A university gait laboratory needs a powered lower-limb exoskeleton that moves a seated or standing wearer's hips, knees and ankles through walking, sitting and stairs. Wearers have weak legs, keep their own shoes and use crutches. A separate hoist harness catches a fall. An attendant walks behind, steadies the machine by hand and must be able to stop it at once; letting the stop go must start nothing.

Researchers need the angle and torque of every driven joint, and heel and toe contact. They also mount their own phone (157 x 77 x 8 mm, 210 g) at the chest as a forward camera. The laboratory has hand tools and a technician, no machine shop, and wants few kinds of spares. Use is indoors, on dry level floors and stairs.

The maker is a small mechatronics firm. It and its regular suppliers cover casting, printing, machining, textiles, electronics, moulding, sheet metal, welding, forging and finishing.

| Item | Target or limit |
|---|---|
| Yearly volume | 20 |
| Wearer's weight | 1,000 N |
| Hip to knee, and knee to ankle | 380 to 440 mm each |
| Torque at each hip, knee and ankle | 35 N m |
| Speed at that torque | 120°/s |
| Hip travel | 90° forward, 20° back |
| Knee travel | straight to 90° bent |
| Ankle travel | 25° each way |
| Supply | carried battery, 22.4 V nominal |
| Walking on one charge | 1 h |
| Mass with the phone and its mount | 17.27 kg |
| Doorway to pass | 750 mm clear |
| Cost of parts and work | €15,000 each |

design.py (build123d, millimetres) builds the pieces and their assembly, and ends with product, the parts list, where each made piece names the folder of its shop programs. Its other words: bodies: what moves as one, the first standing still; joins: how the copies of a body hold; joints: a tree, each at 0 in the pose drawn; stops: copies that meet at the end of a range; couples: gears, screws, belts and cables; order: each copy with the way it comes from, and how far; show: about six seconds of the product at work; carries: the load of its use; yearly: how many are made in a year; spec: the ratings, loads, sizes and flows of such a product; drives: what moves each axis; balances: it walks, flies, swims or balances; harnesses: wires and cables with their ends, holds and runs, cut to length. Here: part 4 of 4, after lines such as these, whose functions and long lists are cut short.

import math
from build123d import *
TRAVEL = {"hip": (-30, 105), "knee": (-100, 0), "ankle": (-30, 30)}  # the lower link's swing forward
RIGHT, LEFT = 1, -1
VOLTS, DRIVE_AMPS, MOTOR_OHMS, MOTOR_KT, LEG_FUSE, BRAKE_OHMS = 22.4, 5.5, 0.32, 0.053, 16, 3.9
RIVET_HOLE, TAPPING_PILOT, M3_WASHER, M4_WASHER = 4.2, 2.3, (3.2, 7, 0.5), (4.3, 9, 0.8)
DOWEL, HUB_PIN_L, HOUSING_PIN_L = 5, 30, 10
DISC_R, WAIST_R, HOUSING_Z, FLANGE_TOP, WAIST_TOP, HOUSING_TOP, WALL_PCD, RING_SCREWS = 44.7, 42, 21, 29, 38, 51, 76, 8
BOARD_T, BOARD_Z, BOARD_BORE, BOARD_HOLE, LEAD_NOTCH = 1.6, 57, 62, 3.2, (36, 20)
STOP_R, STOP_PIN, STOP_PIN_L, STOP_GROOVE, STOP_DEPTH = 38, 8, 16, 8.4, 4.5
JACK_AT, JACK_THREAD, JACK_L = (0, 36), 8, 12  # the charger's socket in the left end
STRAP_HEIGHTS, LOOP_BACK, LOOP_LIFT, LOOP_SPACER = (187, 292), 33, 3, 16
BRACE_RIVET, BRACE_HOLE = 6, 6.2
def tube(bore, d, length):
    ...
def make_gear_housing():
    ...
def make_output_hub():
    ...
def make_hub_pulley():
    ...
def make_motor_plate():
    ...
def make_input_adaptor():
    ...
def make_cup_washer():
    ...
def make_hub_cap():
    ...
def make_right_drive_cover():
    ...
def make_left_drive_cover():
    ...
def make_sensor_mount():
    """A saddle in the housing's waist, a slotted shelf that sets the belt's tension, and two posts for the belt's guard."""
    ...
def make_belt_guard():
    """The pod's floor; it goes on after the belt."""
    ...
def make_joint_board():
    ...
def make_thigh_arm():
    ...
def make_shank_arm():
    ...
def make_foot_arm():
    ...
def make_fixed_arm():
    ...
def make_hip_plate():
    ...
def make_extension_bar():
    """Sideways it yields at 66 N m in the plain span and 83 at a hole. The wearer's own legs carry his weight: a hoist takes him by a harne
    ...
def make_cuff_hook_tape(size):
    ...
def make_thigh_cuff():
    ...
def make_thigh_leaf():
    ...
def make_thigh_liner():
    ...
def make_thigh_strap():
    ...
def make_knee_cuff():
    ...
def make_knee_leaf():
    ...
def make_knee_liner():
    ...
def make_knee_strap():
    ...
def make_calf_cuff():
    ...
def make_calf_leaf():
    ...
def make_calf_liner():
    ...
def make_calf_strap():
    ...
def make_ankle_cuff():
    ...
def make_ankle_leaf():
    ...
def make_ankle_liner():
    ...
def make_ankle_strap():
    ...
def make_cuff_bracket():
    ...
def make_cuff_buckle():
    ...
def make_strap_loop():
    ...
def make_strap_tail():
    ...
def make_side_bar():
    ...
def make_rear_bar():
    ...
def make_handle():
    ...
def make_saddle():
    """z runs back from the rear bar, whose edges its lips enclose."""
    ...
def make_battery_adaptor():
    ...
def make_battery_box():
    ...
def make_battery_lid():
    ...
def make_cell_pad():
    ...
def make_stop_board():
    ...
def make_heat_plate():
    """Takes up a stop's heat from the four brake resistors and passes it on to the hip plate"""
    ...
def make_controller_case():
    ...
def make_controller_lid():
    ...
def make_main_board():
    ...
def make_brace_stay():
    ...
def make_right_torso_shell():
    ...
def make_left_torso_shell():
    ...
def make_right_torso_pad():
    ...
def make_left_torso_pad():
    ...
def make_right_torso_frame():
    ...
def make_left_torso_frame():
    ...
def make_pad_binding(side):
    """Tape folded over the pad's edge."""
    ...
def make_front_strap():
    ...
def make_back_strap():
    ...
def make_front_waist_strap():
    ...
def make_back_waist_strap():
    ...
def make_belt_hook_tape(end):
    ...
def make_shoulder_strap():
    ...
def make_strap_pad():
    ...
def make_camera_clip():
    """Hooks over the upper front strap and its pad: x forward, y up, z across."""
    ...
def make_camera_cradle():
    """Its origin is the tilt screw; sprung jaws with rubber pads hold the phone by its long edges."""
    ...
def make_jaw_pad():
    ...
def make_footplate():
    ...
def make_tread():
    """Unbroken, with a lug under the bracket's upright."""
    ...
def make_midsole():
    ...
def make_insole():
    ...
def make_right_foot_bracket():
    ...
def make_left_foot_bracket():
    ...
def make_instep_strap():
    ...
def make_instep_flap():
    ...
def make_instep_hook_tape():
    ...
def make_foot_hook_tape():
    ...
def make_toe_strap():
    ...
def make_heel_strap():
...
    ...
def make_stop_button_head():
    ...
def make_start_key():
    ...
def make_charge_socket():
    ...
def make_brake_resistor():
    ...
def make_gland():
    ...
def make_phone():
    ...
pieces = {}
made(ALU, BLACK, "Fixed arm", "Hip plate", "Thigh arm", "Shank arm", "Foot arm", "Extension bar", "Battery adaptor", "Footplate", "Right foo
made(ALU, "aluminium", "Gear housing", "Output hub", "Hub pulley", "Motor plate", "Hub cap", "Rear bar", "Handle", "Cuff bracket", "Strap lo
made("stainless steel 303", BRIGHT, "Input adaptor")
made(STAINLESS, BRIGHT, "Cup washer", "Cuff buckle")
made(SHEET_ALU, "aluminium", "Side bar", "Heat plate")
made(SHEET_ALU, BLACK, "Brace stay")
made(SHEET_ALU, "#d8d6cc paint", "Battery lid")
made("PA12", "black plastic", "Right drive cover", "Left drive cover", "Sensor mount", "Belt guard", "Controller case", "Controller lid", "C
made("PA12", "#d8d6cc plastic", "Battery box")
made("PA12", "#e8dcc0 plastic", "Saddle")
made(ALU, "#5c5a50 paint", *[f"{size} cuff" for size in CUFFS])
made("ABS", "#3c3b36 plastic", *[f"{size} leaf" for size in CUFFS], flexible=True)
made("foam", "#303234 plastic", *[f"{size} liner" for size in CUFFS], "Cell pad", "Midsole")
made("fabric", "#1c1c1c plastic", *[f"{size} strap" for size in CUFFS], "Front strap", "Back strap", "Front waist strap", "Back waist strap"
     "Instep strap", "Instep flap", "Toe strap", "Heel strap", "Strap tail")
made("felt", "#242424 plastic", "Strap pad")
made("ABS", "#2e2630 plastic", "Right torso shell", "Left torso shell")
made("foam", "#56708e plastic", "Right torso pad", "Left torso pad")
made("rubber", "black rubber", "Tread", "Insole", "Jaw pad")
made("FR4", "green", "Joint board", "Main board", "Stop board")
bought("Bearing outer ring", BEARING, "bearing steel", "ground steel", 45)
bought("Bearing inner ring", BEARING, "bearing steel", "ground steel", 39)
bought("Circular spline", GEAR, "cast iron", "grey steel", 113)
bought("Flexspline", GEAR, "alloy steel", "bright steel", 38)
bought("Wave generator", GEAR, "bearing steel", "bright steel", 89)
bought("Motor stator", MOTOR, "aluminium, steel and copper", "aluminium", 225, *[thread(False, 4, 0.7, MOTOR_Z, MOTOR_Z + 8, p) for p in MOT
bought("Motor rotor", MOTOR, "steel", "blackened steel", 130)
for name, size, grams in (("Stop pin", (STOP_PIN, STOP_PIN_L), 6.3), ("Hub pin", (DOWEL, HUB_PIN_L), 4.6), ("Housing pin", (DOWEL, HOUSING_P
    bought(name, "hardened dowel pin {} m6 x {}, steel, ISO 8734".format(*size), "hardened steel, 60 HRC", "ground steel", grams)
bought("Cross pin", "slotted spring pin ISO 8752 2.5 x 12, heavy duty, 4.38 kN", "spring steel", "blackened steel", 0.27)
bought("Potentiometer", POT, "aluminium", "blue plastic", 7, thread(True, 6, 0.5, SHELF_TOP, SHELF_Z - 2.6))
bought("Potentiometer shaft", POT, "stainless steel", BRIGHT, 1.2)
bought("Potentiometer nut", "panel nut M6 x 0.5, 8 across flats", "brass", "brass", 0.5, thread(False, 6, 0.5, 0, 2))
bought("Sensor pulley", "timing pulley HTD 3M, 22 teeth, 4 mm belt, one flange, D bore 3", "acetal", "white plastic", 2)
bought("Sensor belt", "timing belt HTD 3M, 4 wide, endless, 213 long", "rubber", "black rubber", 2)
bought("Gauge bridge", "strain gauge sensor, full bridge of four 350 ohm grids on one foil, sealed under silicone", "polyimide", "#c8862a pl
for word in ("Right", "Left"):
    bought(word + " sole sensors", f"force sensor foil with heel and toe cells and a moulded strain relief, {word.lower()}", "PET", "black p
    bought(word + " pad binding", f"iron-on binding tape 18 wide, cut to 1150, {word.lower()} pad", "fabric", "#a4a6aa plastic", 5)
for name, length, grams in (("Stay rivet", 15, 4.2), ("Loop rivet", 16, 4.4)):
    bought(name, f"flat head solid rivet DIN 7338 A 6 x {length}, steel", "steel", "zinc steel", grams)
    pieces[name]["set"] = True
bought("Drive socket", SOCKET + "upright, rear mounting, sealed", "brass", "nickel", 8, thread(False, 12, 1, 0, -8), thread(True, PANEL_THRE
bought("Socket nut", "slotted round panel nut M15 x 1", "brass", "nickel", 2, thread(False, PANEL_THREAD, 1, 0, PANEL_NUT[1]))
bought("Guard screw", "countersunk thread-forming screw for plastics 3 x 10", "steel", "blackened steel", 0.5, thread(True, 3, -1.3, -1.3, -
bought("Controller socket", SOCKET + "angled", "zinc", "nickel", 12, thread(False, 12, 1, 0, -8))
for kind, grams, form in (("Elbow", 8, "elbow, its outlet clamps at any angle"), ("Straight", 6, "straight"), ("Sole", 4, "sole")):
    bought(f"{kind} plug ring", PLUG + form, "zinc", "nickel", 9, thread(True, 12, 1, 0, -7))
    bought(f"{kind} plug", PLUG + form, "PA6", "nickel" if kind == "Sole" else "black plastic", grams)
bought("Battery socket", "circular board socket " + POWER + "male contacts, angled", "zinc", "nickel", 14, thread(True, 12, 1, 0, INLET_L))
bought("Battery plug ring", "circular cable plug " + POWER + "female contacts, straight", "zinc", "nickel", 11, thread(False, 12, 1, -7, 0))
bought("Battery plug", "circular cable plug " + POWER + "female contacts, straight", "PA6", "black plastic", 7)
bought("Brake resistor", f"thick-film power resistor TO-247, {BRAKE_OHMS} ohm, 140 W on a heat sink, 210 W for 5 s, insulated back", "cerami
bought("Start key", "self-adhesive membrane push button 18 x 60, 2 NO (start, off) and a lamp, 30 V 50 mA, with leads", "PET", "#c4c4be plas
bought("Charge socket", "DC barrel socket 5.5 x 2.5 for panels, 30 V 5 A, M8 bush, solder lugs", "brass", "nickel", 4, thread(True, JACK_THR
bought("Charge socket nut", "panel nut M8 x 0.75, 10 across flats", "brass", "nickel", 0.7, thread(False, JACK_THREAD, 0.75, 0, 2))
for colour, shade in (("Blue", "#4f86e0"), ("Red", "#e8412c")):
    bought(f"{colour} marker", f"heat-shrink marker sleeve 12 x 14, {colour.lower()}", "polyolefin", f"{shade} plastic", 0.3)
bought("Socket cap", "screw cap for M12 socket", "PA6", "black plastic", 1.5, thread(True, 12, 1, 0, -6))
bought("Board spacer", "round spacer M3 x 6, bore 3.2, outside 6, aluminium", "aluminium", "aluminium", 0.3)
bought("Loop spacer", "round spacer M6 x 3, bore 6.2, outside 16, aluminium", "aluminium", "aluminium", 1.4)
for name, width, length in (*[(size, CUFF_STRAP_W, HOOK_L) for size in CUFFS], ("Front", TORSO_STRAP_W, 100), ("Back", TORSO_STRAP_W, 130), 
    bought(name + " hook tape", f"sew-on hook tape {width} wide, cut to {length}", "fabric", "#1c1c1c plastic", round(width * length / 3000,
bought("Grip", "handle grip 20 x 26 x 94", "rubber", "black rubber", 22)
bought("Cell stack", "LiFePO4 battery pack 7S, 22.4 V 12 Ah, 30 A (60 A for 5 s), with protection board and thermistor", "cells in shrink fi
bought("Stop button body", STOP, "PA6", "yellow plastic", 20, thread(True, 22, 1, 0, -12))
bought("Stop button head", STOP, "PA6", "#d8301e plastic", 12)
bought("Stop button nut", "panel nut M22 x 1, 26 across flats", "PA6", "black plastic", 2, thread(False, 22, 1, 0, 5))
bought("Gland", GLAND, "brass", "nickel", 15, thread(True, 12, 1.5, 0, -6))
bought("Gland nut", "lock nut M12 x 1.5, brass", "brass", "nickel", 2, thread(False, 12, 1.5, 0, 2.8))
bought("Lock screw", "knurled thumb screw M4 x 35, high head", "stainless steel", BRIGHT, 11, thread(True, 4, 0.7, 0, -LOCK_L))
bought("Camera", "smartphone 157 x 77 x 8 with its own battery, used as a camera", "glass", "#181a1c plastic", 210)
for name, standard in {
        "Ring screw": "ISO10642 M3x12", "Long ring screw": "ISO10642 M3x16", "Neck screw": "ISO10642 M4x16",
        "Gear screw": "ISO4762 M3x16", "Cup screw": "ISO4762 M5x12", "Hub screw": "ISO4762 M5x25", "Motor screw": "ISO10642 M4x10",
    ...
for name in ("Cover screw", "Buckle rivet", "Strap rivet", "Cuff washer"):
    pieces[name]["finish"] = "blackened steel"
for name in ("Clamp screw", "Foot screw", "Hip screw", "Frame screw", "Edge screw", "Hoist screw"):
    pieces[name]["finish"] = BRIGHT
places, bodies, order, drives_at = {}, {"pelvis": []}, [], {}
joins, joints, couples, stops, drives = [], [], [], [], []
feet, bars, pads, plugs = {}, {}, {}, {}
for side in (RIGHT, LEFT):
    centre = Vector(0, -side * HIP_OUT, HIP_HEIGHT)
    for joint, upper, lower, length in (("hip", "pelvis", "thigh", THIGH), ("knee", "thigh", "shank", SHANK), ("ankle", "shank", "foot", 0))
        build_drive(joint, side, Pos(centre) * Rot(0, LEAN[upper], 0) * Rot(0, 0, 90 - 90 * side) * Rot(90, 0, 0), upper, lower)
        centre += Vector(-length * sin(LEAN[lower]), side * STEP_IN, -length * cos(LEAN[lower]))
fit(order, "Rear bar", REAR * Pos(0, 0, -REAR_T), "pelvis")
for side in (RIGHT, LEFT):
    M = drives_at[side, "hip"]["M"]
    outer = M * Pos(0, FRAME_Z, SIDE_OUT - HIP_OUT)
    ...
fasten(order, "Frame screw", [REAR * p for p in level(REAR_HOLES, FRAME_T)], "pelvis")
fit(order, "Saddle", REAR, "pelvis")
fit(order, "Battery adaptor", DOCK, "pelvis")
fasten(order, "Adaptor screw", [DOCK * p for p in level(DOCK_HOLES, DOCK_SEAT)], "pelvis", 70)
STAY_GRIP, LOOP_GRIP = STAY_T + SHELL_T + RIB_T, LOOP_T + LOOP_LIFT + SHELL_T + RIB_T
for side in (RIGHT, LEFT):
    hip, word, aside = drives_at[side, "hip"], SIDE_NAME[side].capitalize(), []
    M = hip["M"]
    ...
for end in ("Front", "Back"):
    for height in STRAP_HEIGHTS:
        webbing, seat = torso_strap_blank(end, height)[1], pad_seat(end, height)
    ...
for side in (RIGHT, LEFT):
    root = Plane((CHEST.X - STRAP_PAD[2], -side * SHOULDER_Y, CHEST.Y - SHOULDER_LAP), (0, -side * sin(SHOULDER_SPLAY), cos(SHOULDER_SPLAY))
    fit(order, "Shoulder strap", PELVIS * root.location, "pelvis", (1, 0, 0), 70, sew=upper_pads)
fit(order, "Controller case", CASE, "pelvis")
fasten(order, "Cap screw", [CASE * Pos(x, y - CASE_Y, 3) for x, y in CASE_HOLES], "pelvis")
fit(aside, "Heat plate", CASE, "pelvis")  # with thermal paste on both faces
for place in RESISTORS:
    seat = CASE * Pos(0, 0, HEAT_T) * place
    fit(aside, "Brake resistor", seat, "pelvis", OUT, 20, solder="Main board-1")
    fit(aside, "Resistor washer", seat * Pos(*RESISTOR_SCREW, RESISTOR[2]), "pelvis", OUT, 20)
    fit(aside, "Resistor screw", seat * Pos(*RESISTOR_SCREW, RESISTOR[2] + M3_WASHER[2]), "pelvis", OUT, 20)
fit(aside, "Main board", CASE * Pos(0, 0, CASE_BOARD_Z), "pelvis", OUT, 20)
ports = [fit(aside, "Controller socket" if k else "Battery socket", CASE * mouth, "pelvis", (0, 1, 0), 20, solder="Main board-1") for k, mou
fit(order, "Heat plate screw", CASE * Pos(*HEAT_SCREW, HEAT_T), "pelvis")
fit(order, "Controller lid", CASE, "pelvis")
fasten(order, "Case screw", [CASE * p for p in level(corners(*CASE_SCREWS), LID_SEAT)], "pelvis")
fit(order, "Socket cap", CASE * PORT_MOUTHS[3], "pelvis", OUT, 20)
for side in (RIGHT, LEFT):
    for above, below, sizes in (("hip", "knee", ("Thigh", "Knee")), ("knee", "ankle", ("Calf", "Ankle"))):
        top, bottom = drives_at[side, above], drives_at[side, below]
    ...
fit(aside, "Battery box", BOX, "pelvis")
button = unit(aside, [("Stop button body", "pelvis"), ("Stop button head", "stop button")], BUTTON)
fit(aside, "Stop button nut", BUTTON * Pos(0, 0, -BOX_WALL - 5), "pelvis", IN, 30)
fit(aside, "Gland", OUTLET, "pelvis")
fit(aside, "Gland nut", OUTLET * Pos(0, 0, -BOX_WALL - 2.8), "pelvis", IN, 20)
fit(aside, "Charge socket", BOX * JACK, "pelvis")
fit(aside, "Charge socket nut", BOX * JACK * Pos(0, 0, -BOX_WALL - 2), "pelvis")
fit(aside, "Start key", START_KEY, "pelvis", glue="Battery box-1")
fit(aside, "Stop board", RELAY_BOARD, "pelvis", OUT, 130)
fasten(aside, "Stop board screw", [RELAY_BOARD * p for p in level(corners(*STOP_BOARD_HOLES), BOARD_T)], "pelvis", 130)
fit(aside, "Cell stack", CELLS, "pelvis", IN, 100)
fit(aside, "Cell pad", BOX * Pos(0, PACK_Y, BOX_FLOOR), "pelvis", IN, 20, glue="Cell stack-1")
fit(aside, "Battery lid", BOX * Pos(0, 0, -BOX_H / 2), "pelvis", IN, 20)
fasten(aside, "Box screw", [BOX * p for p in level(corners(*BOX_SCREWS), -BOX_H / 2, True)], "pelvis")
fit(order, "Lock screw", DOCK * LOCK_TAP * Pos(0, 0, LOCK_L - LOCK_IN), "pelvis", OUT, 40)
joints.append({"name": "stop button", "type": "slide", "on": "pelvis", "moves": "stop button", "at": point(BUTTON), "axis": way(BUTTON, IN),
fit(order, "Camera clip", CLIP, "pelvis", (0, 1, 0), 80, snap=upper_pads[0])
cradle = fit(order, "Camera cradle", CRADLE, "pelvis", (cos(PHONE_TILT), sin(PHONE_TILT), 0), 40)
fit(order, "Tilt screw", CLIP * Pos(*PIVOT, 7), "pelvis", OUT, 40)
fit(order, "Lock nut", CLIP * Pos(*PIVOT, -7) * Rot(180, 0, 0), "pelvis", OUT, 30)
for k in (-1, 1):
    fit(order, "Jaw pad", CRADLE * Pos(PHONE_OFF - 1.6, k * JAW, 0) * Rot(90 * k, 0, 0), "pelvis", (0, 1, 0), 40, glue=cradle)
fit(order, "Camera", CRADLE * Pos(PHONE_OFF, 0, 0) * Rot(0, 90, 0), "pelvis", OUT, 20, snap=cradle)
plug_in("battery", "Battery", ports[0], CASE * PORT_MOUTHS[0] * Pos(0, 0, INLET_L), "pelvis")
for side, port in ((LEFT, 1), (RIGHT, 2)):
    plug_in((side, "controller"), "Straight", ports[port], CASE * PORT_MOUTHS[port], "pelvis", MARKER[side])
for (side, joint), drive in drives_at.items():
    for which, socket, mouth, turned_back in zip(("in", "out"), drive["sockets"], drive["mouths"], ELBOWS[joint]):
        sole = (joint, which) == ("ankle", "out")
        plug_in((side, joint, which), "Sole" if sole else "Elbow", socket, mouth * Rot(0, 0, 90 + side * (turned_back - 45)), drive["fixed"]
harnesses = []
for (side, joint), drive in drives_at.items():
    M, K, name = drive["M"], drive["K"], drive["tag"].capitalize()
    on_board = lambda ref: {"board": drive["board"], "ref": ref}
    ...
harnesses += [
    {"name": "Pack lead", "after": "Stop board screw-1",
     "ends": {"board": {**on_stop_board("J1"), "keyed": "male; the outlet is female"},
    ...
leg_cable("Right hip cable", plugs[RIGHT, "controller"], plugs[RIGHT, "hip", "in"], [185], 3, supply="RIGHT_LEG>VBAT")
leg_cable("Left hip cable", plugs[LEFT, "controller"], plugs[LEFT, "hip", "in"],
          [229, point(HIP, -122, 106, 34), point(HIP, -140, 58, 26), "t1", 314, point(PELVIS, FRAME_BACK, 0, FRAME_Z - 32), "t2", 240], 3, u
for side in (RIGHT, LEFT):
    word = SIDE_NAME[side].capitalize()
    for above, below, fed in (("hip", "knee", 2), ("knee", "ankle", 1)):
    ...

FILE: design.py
def copies(piece, shape):
    return [place * shape for place in places[piece]]


def stride(right, left, seconds=0.6):
    return {"move": {f"{word} {joint}": angle for word, leg in (("right", right), ("left", left)) for joint, angle in zip(TRAVEL, leg)}, "seconds": seconds}


SWING, STRIKE, STANCE, PUSH, CLIMB, REST = (30, 58, 2), (24, 2, -6), (0, 0, 0), (-12, 14, -12), (74, 84, 16), (0, 0, 0)

if __name__ == "__main__":
    assembly = Compound(children=[
        *copies("Gear housing", make_gear_housing()),  # Gear housing
        *copies("Housing pin", make_pin(DOWEL, HOUSING_PIN_L)),  # Housing pin
        *copies("Bearing outer ring", make_bearing_outer_ring()),  # Bearing outer ring
        *copies("Bearing inner ring", make_bearing_inner_ring()),  # Bearing inner ring
        *copies("Hip plate", make_hip_plate()),  # Hip plate
        *copies("Ring screw", make_screw("ISO10642", 3, 12)),  # Ring screw
        *copies("Long ring screw", make_screw("ISO10642", 3, 16)),  # Long ring screw
        *copies("Neck screw", make_screw("ISO10642", 4, 16)),  # Neck screw
        *copies("Stop pin", make_pin(STOP_PIN, STOP_PIN_L)),  # Stop pin
        *copies("Gauge bridge", make_gauge_bridge()),  # Gauge bridge
        *copies("Output hub", make_output_hub()),  # Output hub
        *copies("Hub pin", make_pin(DOWEL, HUB_PIN_L)),  # Hub pin
        *copies("Hub pulley", make_hub_pulley()),  # Hub pulley
        *copies("Potentiometer", make_potentiometer()),  # Potentiometer
        *copies("Potentiometer shaft", make_potentiometer_shaft()),  # Potentiometer shaft
        *copies("Potentiometer nut", make_nut(6, 8, 2)),  # Potentiometer nut
        *copies("Sensor pulley", make_sensor_pulley()),  # Sensor pulley
        *copies("Sensor mount", make_sensor_mount()),  # Sensor mount
        *copies("Mount screw", make_screw("ISO7380", 3, 8)),  # Mount screw
        *copies("Sensor belt", make_sensor_belt()),  # Sensor belt
        *copies("Belt guard", make_belt_guard()),  # Belt guard
        *copies("Guard screw", make_guard_screw()),  # Guard screw
        *copies("Thigh arm", make_thigh_arm()),  # Thigh arm
        *copies("Hub screw", make_screw("ISO4762", 5, 25)),  # Hub screw
        *copies("Hub cap", make_hub_cap()),  # Hub cap
        *copies("Cap screw", make_screw("ISO7380", 4, 8)),  # Cap screw
        *copies("Circular spline", make_circular_spline()),  # Circular spline
        *copies("Gear screw", make_screw("ISO4762", 3, 16)),  # Gear screw
        *copies("Flexspline", make_flexspline()),  # Flexspline
        *copies("Cup washer", make_cup_washer()),  # Cup washer
        *copies("Cup screw", make_screw("ISO4762", 5, 12)),  # Cup screw
        *copies("Motor plate", make_motor_plate()),  # Motor plate
        *copies("O ring", make_o_ring()),  # O ring
        *copies("Motor stator", make_motor_stator()),  # Motor stator
        *copies("Motor rotor", make_motor_rotor()),  # Motor rotor
        *copies("Motor screw", make_screw("ISO10642", 4, 10)),  # Motor screw
        *copies("Input adaptor", make_input_adaptor()),  # Input adaptor
        *copies("Cross pin", make_cross_pin()),  # Cross pin
        *copies("Wave generator", make_wave_generator()),  # Wave generator
        *copies("Wave screw", make_screw("ISO7380", 3, 6)),  # Wave screw
        *copies("Board spacer", tube(3.2, 6, BOARD_Z - HOUSING_TOP)),  # Board spacer
        *copies("Joint board", make_joint_board()),  # Joint board
        *copies("Drive socket", make_drive_socket()),  # Drive socket
        *copies("Board screw", make_screw("ISO7380", 3, 25)),  # Board screw
        *copies("Right drive cover", make_right_drive_cover()),  # Right drive cover
        *copies("Cover screw", make_screw("ISO7380", 3, 6)),  # Cover screw
        *copies("Socket nut", make_socket_nut()),  # Socket nut
        *copies("Fixed arm", make_fixed_arm()),  # Fixed arm
        *copies("Edge screw", make_screw("ISO7380", 3, 6)),  # Edge screw
        *copies("Shank arm", make_shank_arm()),  # Shank arm
        *copies("Foot arm", make_foot_arm()),  # Foot arm
        *copies("Left drive cover", make_left_drive_cover()),  # Left drive cover
        *copies("Rear bar", make_rear_bar()),  # Rear bar
        *copies("Side bar", make_side_bar()),  # Side bar
        *copies("Handle", make_handle()),  # Handle
        *copies("Handle screw", make_screw("ISO7380", 8, 25)),  # Handle screw
        *copies("Grip", make_grip()),  # Grip
        *copies("Hoist screw", make_screw("ISO7380", 8, 16)),  # Hoist screw
        *copies("Hoist nut", make_nut(8, 13, 4)),  # Hoist nut
        *copies("Frame screw", make_screw("ISO7380", 5, 18)),  # Frame screw
        *copies("Saddle", make_saddle()),  # Saddle
        *copies("Battery adaptor", make_battery_adaptor()),  # Battery adaptor
        *copies("Adaptor screw", make_screw("ISO7380", 5, 45)),  # Adaptor screw
        *copies("Right torso shell", make_right_torso_shell()),  # Right torso shell
        *copies("Brace stay", make_brace_stay()),  # Brace stay
        *copies("Right torso frame", make_right_torso_frame()),  # Right torso frame
        *copies("Left torso frame", make_left_torso_frame()),  # Left torso frame
        *copies("Stay rivet", make_brace_rivet(STAY_GRIP)),  # Stay rivet
        *copies("Loop spacer", tube(BRACE_HOLE, LOOP_SPACER, LOOP_LIFT)),  # Loop spacer
        *copies("Strap loop", make_strap_loop()),  # Strap loop
        *copies("Loop rivet", make_brace_rivet(LOOP_GRIP)),  # Loop rivet
        *copies("Right torso pad", make_right_torso_pad()),  # Right torso pad
        *copies("Hip screw", make_screw("ISO7380", 5, 30)),  # Hip screw
        *copies("Lock nut", make_lock_nut()),  # Lock nut
        *copies("Left torso shell", make_left_torso_shell()),  # Left torso shell
        *copies("Left torso pad", make_left_torso_pad()),  # Left torso pad
        *copies("Right pad binding", make_pad_binding(RIGHT)),  # Right pad binding
        *copies("Left pad binding", make_pad_binding(LEFT)),  # Left pad binding
        *copies("Front strap", make_front_strap()),  # Front strap
        *copies("Front waist strap", make_front_waist_strap()),  # Front waist strap
        *copies("Front hook tape", make_belt_hook_tape("Front")),  # Front hook tape
        *copies("Strap pad", make_strap_pad()),  # Strap pad
        *copies("Back strap", make_back_strap()),  # Back strap
        *copies("Back waist strap", make_back_waist_strap()),  # Back waist strap
        *copies("Back hook tape", make_belt_hook_tape("Back")),  # Back hook tape
        *copies("Shoulder strap", make_shoulder_strap()),  # Shoulder strap
        *copies("Controller case", make_controller_case()),  # Controller case
        *copies("Main board", make_main_board()),  # Main board
        *copies("Controller socket", make_controller_socket()),  # Controller socket
        *copies("Battery socket", make_battery_inlet()),  # Battery socket
        *copies("Brake resistor", make_brake_resistor()),  # Brake resistor
        *copies("Resistor screw", make_screw("ISO7380", 3, 10)),  # Resistor screw
        *copies("Resistor washer", tube(*M3_WASHER)),  # Resistor washer
        *copies("Heat plate", make_heat_plate()),  # Heat plate
        *copies("Heat plate screw", make_screw("ISO7380", 3, 12)),  # Heat plate screw
        *copies("Controller lid", make_controller_lid()),  # Controller lid
        *copies("Case screw", make_tapping_screw(16)),  # Case screw
        *copies("Socket cap", make_socket_cap()),  # Socket cap
        *copies("Extension bar", make_extension_bar()),  # Extension bar
        *copies("Thigh cuff", make_thigh_cuff()),  # Thigh cuff
        *copies("Thigh leaf", make_thigh_leaf()),  # Thigh leaf
        *copies("Cuff buckle", make_cuff_buckle()),  # Cuff buckle
        *copies("Buckle rivet", make_rivet(5.5)),  # Buckle rivet
        *copies("Strap rivet", make_rivet(7.3)),  # Strap rivet
        *copies("Cuff bracket", make_cuff_bracket()),  # Cuff bracket
        *copies("Cuff washer", tube(*M4_WASHER)),  # Cuff washer
        *copies("Cuff screw", make_screw("ISO7380", 4, 12)),  # Cuff screw
        *copies("Thigh liner", make_thigh_liner()),  # Thigh liner
        *copies("Thigh strap", make_thigh_strap()),  # Thigh strap
        *copies("Thigh hook tape", make_cuff_hook_tape("Thigh")),  # Thigh hook tape
        *copies("Clamp screw", make_screw("ISO7380", 6, 18)),  # Clamp screw
        *copies("Grub screw", make_grub_screw()),  # Grub screw
        *copies("Knee cuff", make_knee_cuff()),  # Knee cuff
        *copies("Knee leaf", make_knee_leaf()),  # Knee leaf
        *copies("Knee liner", make_knee_liner()),  # Knee liner
        *copies("Knee strap", make_knee_strap()),  # Knee strap
        *copies("Knee hook tape", make_cuff_hook_tape("Knee")),  # Knee hook tape
        *copies("Calf cuff", make_calf_cuff()),  # Calf cuff
        *copies("Calf leaf", make_calf_leaf()),  # Calf leaf
        *copies("Calf liner", make_calf_liner()),  # Calf liner
        *copies("Calf strap", make_calf_strap()),  # Calf strap
        *copies("Calf hook tape", make_cuff_hook_tape("Calf")),  # Calf hook tape
        *copies("Ankle cuff", make_ankle_cuff()),  # Ankle cuff
        *copies("Ankle leaf", make_ankle_leaf()),  # Ankle leaf
        *copies("Ankle liner", make_ankle_liner()),  # Ankle liner
        *copies("Ankle strap", make_ankle_strap()),  # Ankle strap
        *copies("Ankle hook tape", make_cuff_hook_tape("Ankle")),  # Ankle hook tape
        *copies("Strap tail", make_strap_tail()),  # Strap tail
        *copies("Footplate", make_footplate()),  # Footplate
        *copies("Right foot bracket", make_right_foot_bracket()),  # Right foot bracket
        *copies("Left foot bracket", make_left_foot_bracket()),  # Left foot bracket
        *copies("Right sole sensors", make_sole_sensors(RIGHT)),  # Right sole sensors
        *copies("Left sole sensors", make_sole_sensors(LEFT)),  # Left sole sensors
        *copies("Sole screw", make_screw("ISO10642", 4, 10)),  # Sole screw
        *copies("Lead rivet", make_rivet(7)),  # Lead rivet
        *copies("Insole", make_insole()),  # Insole
        *copies("Instep strap", make_instep_strap()),  # Instep strap
        *copies("Instep flap", make_instep_flap()),  # Instep flap
        *copies("Instep hook tape", make_instep_hook_tape()),  # Instep hook tape
        *copies("Foot hook tape", make_foot_hook_tape()),  # Foot hook tape
        *copies("Toe strap", make_toe_strap()),  # Toe strap
        *copies("Heel strap", make_heel_strap()),  # Heel strap
        *copies("Sole washer", tube(*M4_WASHER)),  # Sole washer
        *copies("Sole rivet", make_rivet(6.3)),  # Sole rivet
        *copies("Midsole", make_midsole()),  # Midsole
        *copies("Tread", make_tread()),  # Tread
        *copies("Foot screw", make_screw("ISO10642", 6, 14)),  # Foot screw
        *copies("Battery box", make_battery_box()),  # Battery box
        *copies("Stop button body", make_stop_button_body()),  # Stop button body
        *copies("Stop button head", make_stop_button_head()),  # Stop button head
        *copies("Stop button nut", make_nut(22, 26, 5)),  # Stop button nut
        *copies("Gland", make_gland()),  # Gland
        *copies("Gland nut", make_nut(12, 15, 2.8)),  # Gland nut
        *copies("Start key", make_start_key()),  # Start key
        *copies("Charge socket", make_charge_socket()),  # Charge socket
        *copies("Charge socket nut", make_nut(JACK_THREAD, 10, 2)),  # Charge socket nut
        *copies("Stop board", make_stop_board()),  # Stop board
        *copies("Stop board screw", make_tapping_screw(9.5)),  # Stop board screw
        *copies("Cell stack", make_cell_stack()),  # Cell stack
        *copies("Cell pad", make_cell_pad()),  # Cell pad
        *copies("Battery lid", make_battery_lid()),  # Battery lid
        *copies("Box screw", make_tapping_screw(13)),  # Box screw
        *copies("Lock screw", make_lock_screw()),  # Lock screw
        *copies("Camera clip", make_camera_clip()),  # Camera clip
        *copies("Camera cradle", make_camera_cradle()),  # Camera cradle
        *copies("Tilt screw", make_screw("ISO4762", 5, 20)),  # Tilt screw
        *copies("Jaw pad", make_jaw_pad()),  # Jaw pad
        *copies("Camera", make_phone()),  # Camera
        *copies("Battery plug ring", make_battery_plug_ring()),  # Battery plug ring
        *copies("Battery plug", make_straight_plug()),  # Battery plug
        *copies("Straight plug ring", make_plug_ring()),  # Straight plug ring
        *copies("Straight plug", make_straight_plug()),  # Straight plug
        *copies("Red marker", make_marker()),  # Red marker
        *copies("Blue marker", make_marker()),  # Blue marker
        *copies("Elbow plug ring", make_plug_ring()),  # Elbow plug ring
        *copies("Elbow plug", make_elbow_plug()),  # Elbow plug
        *copies("Sole plug ring", make_plug_ring()),  # Sole plug ring
        *copies("Sole plug", make_sole_plug()),  # Sole plug
    ])

product = {
    "name": "Powered lower-limb exoskeleton",
    "yearly": 20,
    "pieces": pieces, "bodies": bodies, "joins": joins, "joints": joints, "couples": couples, "stops": stops, "drives": drives,
    "harnesses": harnesses, "order": order,
    "balances": True,  # it walks; the wearer keeps the balance, with crutches
    "carries": [{"on": [foot["insole"] for foot in feet.values()], "newtons": 1000}],
    "spec": {"grams": 17000 + 270,  # with the camera and its harness
             "volts": VOLTS, "loads": [{"joint": drive["joint"], "newton_metres": 35} for drive in drives]},
    "show": [stride(SWING, STANCE), stride(STRIKE, PUSH), stride(STANCE, SWING), stride(PUSH, STRIKE),
             stride(CLIMB, STANCE, 1), stride(REST, REST, 0.9), stride(STANCE, CLIMB, 0.9), stride(REST, REST, 0.9)],
}
